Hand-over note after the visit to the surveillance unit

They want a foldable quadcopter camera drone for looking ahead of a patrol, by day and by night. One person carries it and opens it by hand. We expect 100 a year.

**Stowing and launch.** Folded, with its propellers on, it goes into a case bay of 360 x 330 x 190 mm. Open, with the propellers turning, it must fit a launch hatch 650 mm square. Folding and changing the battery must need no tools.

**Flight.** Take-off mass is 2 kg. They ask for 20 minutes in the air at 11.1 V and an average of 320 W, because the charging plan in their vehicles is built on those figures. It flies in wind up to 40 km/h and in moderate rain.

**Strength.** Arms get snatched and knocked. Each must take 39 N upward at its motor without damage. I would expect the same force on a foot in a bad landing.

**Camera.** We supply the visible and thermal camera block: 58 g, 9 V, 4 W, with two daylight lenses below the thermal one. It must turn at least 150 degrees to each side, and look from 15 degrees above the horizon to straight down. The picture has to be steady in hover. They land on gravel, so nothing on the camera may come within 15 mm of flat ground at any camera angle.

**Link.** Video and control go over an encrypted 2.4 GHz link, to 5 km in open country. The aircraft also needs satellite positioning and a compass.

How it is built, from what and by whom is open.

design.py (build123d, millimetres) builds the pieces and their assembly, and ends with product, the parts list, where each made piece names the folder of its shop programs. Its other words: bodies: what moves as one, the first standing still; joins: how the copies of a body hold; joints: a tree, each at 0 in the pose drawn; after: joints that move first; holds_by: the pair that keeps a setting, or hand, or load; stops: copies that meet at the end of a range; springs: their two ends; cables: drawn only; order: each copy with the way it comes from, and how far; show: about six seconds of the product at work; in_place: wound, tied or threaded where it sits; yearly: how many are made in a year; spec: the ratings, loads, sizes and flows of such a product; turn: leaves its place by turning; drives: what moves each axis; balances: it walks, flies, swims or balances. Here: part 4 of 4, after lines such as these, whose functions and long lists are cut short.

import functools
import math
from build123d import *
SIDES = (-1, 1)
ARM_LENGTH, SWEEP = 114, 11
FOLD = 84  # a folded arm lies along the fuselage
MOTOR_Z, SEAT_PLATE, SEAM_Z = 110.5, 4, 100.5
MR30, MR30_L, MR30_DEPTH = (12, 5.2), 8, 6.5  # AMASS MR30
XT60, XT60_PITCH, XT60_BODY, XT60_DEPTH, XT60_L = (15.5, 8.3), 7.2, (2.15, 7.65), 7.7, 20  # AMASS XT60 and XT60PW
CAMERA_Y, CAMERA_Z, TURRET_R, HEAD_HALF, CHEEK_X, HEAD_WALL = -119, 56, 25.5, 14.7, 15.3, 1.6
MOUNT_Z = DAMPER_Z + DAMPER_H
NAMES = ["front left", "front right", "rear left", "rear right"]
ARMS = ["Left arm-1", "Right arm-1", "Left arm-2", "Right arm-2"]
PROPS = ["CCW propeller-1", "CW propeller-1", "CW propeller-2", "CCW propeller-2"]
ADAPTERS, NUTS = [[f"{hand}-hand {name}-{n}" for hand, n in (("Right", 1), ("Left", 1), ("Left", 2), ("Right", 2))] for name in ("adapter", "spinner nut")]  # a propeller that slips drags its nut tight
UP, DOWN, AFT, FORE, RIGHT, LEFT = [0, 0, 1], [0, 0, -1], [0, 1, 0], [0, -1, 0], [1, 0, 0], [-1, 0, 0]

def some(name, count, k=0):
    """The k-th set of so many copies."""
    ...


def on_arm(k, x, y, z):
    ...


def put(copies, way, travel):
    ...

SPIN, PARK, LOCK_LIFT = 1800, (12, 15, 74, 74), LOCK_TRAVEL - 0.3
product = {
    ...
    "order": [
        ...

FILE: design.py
        {"group": "avionics", "steps": [
            {"put": ["Cooling plate-1"]}, put(some("Clinch nut", 2), DOWN, 5), put("Cooling fins-1", DOWN, 5),
            put(some("Speed controller", 4), UP, 15), put(some("Damping pad", 4, 1), UP, 8), put(some("Controller clamp", 2), UP, 15), put(some("Clamp screw", 2), UP, 18),
            put("Radio-1", UP, 10), put(some("Radio screw", 4), DOWN, 10), put(some("Damping pad", 4), UP, 10), put("Autopilot-1", UP, 15), put("@mast", UP, 25), put(some("Mast screw", 2), DOWN, 10)]},
        put("@avionics", UP, 30), put(some("Plate screw", 4), UP, 25), put("Blower-1", UP, 25), put(some("Blower screw", 2), UP, 25),
        *[{"put": some("Motor plug", 2, k), "path": [[0, sy * (MR30_DEPTH + 0.5), 0], [0, 0, 20]]} for k, sy in enumerate(SIDES)],
        {"group": "power", "steps": [{"put": ["Power board-1"]}, put("Battery socket-1", DOWN, 8), put(some("Supply socket", 2), UP, 6)]}, put("@power", UP, 35), put(some("Board screw", 4), UP, 20),
        {"put": some("Supply plug", 2), "path": [[0, -XT60_DEPTH - 1, 0], [0, 0, 15]]},
        put(some("Damper", 4), UP, 25),
        # The turret is built, wired and tried on the bench
        {"group": "turret", "steps": [
            {"put": ["Camera plate-1"]}, put("Cable grommet-1", UP, 5), put(["Pan stator-1", "Pan rotor-1"], DOWN, 8), put(some("Pan stator screw", 4), UP, 8), put("Pan stop screw-1", UP, 14),
            put("Gimbal controller-1", UP, 8), put(some("Controller screw", 4), DOWN, 20),
            {"group": "crown", "steps": [{"put": ["Camera crown-1"]}, put("Pan peg-1", UP, 8), put(some("Fork screw", 2), FORE, 10)]}, put("@crown", DOWN, 12), put(some("Crown screw", 4), DOWN, 15),
            {"group": "camera", "steps": [
                {"put": ["Camera head-1"]}, put(["Tilt stator-1", "Tilt rotor-1"], RIGHT, 8), {"put": some("Tilt rotor screw", 3), "path": [[-10, 0, 0], [0, 35, 0]]}, put("Trunnion-1", LEFT, 8),
                put(["Sensor block-1", "Thermal lens-1", *some("Daylight lens", 2)], AFT, 40), put("Lens ring-1", FORE, 6), put("Face screw-1", FORE, 8),
                {"group": "cover", "steps": [{"put": ["Camera cover-1"]}, put("Cover gasket-1", FORE, 5)]}, put("@cover", AFT, 15), put(some("Block screw", 2), AFT, 18), put(some("Cover screw", 4), AFT, 18),
                put("Motor cheek-1", RIGHT, 10), put(some("Tilt stator screw", 3), RIGHT, 8), put("Fork screw-3", FORE, 10)]},
            put("@camera", DOWN, 65), put(some("Cheek dowel", 2), RIGHT, 15), put(some("Cheek screw", 2), RIGHT, 15),
            {"group": "idle cheek", "steps": [{"put": ["Idle cheek-1"]}, put(["Tilt bearing outer ring-1", "Tilt bearing inner ring-1"], RIGHT, 6), put(some("Cheek dowel", 2, 1), RIGHT, 12)]},
            put("@idle cheek", LEFT, 10), put(some("Cheek screw", 2, 1), LEFT, 15)]},
        {**put("@turret", DOWN, 35), "turn": {"at": [0, CAMERA_Y, MOUNT_Z], "axis": UP, "angle": 45}}, put(some("Damper screw", 4), UP, 15),
        put("Canopy gasket-1", UP, 45),
        {"group": "canopy", "steps": [{"put": ["Canopy-1"]}, put(some("Canopy insert", 4), DOWN, 12)]}, put("@canopy", UP, 50), put(some("Canopy screw", 4), DOWN, 35),
        put(ADAPTERS, UP, 8), put(some("Adapter screw", 12), UP, 25), put(PROPS, UP, 20), put(NUTS, UP, 12),
        {"group": "battery", "steps": [{"put": ["Battery tray-1"]}, put("Battery pad-1", UP, 15), put("Battery-1", UP, 20), {"put": ["Battery strap-1"], "in_place": "wound"}]},
        put("@battery", AFT, 230), put("Battery plug-1", DOWN, 13),
        {"group": "hatch", "steps": [{"put": ["Battery hatch-1"]}, put("Hatch insert-1", DOWN, 6)]}, {"put": ["@hatch"], "path": [[0, 5, 0], [0, 0, -45]]}, put("Thumb screw-1", DOWN, 14),
    ],
    "show": [
        {"move": {**{f"{name} rotor": SPIN / 3 for name in NAMES}, "camera pan": -60, "camera tilt": 30}, "seconds": 1.1, "steady": True},
        {"move": {**{f"{name} rotor": 2 * SPIN / 3 for name in NAMES}, "camera pan": 120, "camera tilt": 80}, "seconds": 1.4, "steady": True},
        {"move": {**{f"{name} rotor": SPIN + park for name, park in zip(NAMES, PARK)}, "camera pan": 0, "camera tilt": 0}, "seconds": 1.3},
        {"move": {f"{name} lock": LOCK_LIFT for name in NAMES}, "seconds": 0.3},
        {"move": {f"{name} fold": FOLD for name in NAMES[:2]}, "seconds": 1},
        {"move": {f"{name} fold": FOLD for name in NAMES[2:]}, "seconds": 1},
        {"move": {f"{name} lock": 0 for name in NAMES}, "seconds": 0.3},
    ],
    "spec": {"grams": 2000, "volts": 11.1, "watts": 320, "run_hours": 0.33, "use": "outdoor",
             "loads": [{"on": ARMS[k], "newtons": 39, "way": UP, "at": on_arm(k, ARM_LENGTH, 0, MOTOR_Z)} for k in (0, 3)]},
}
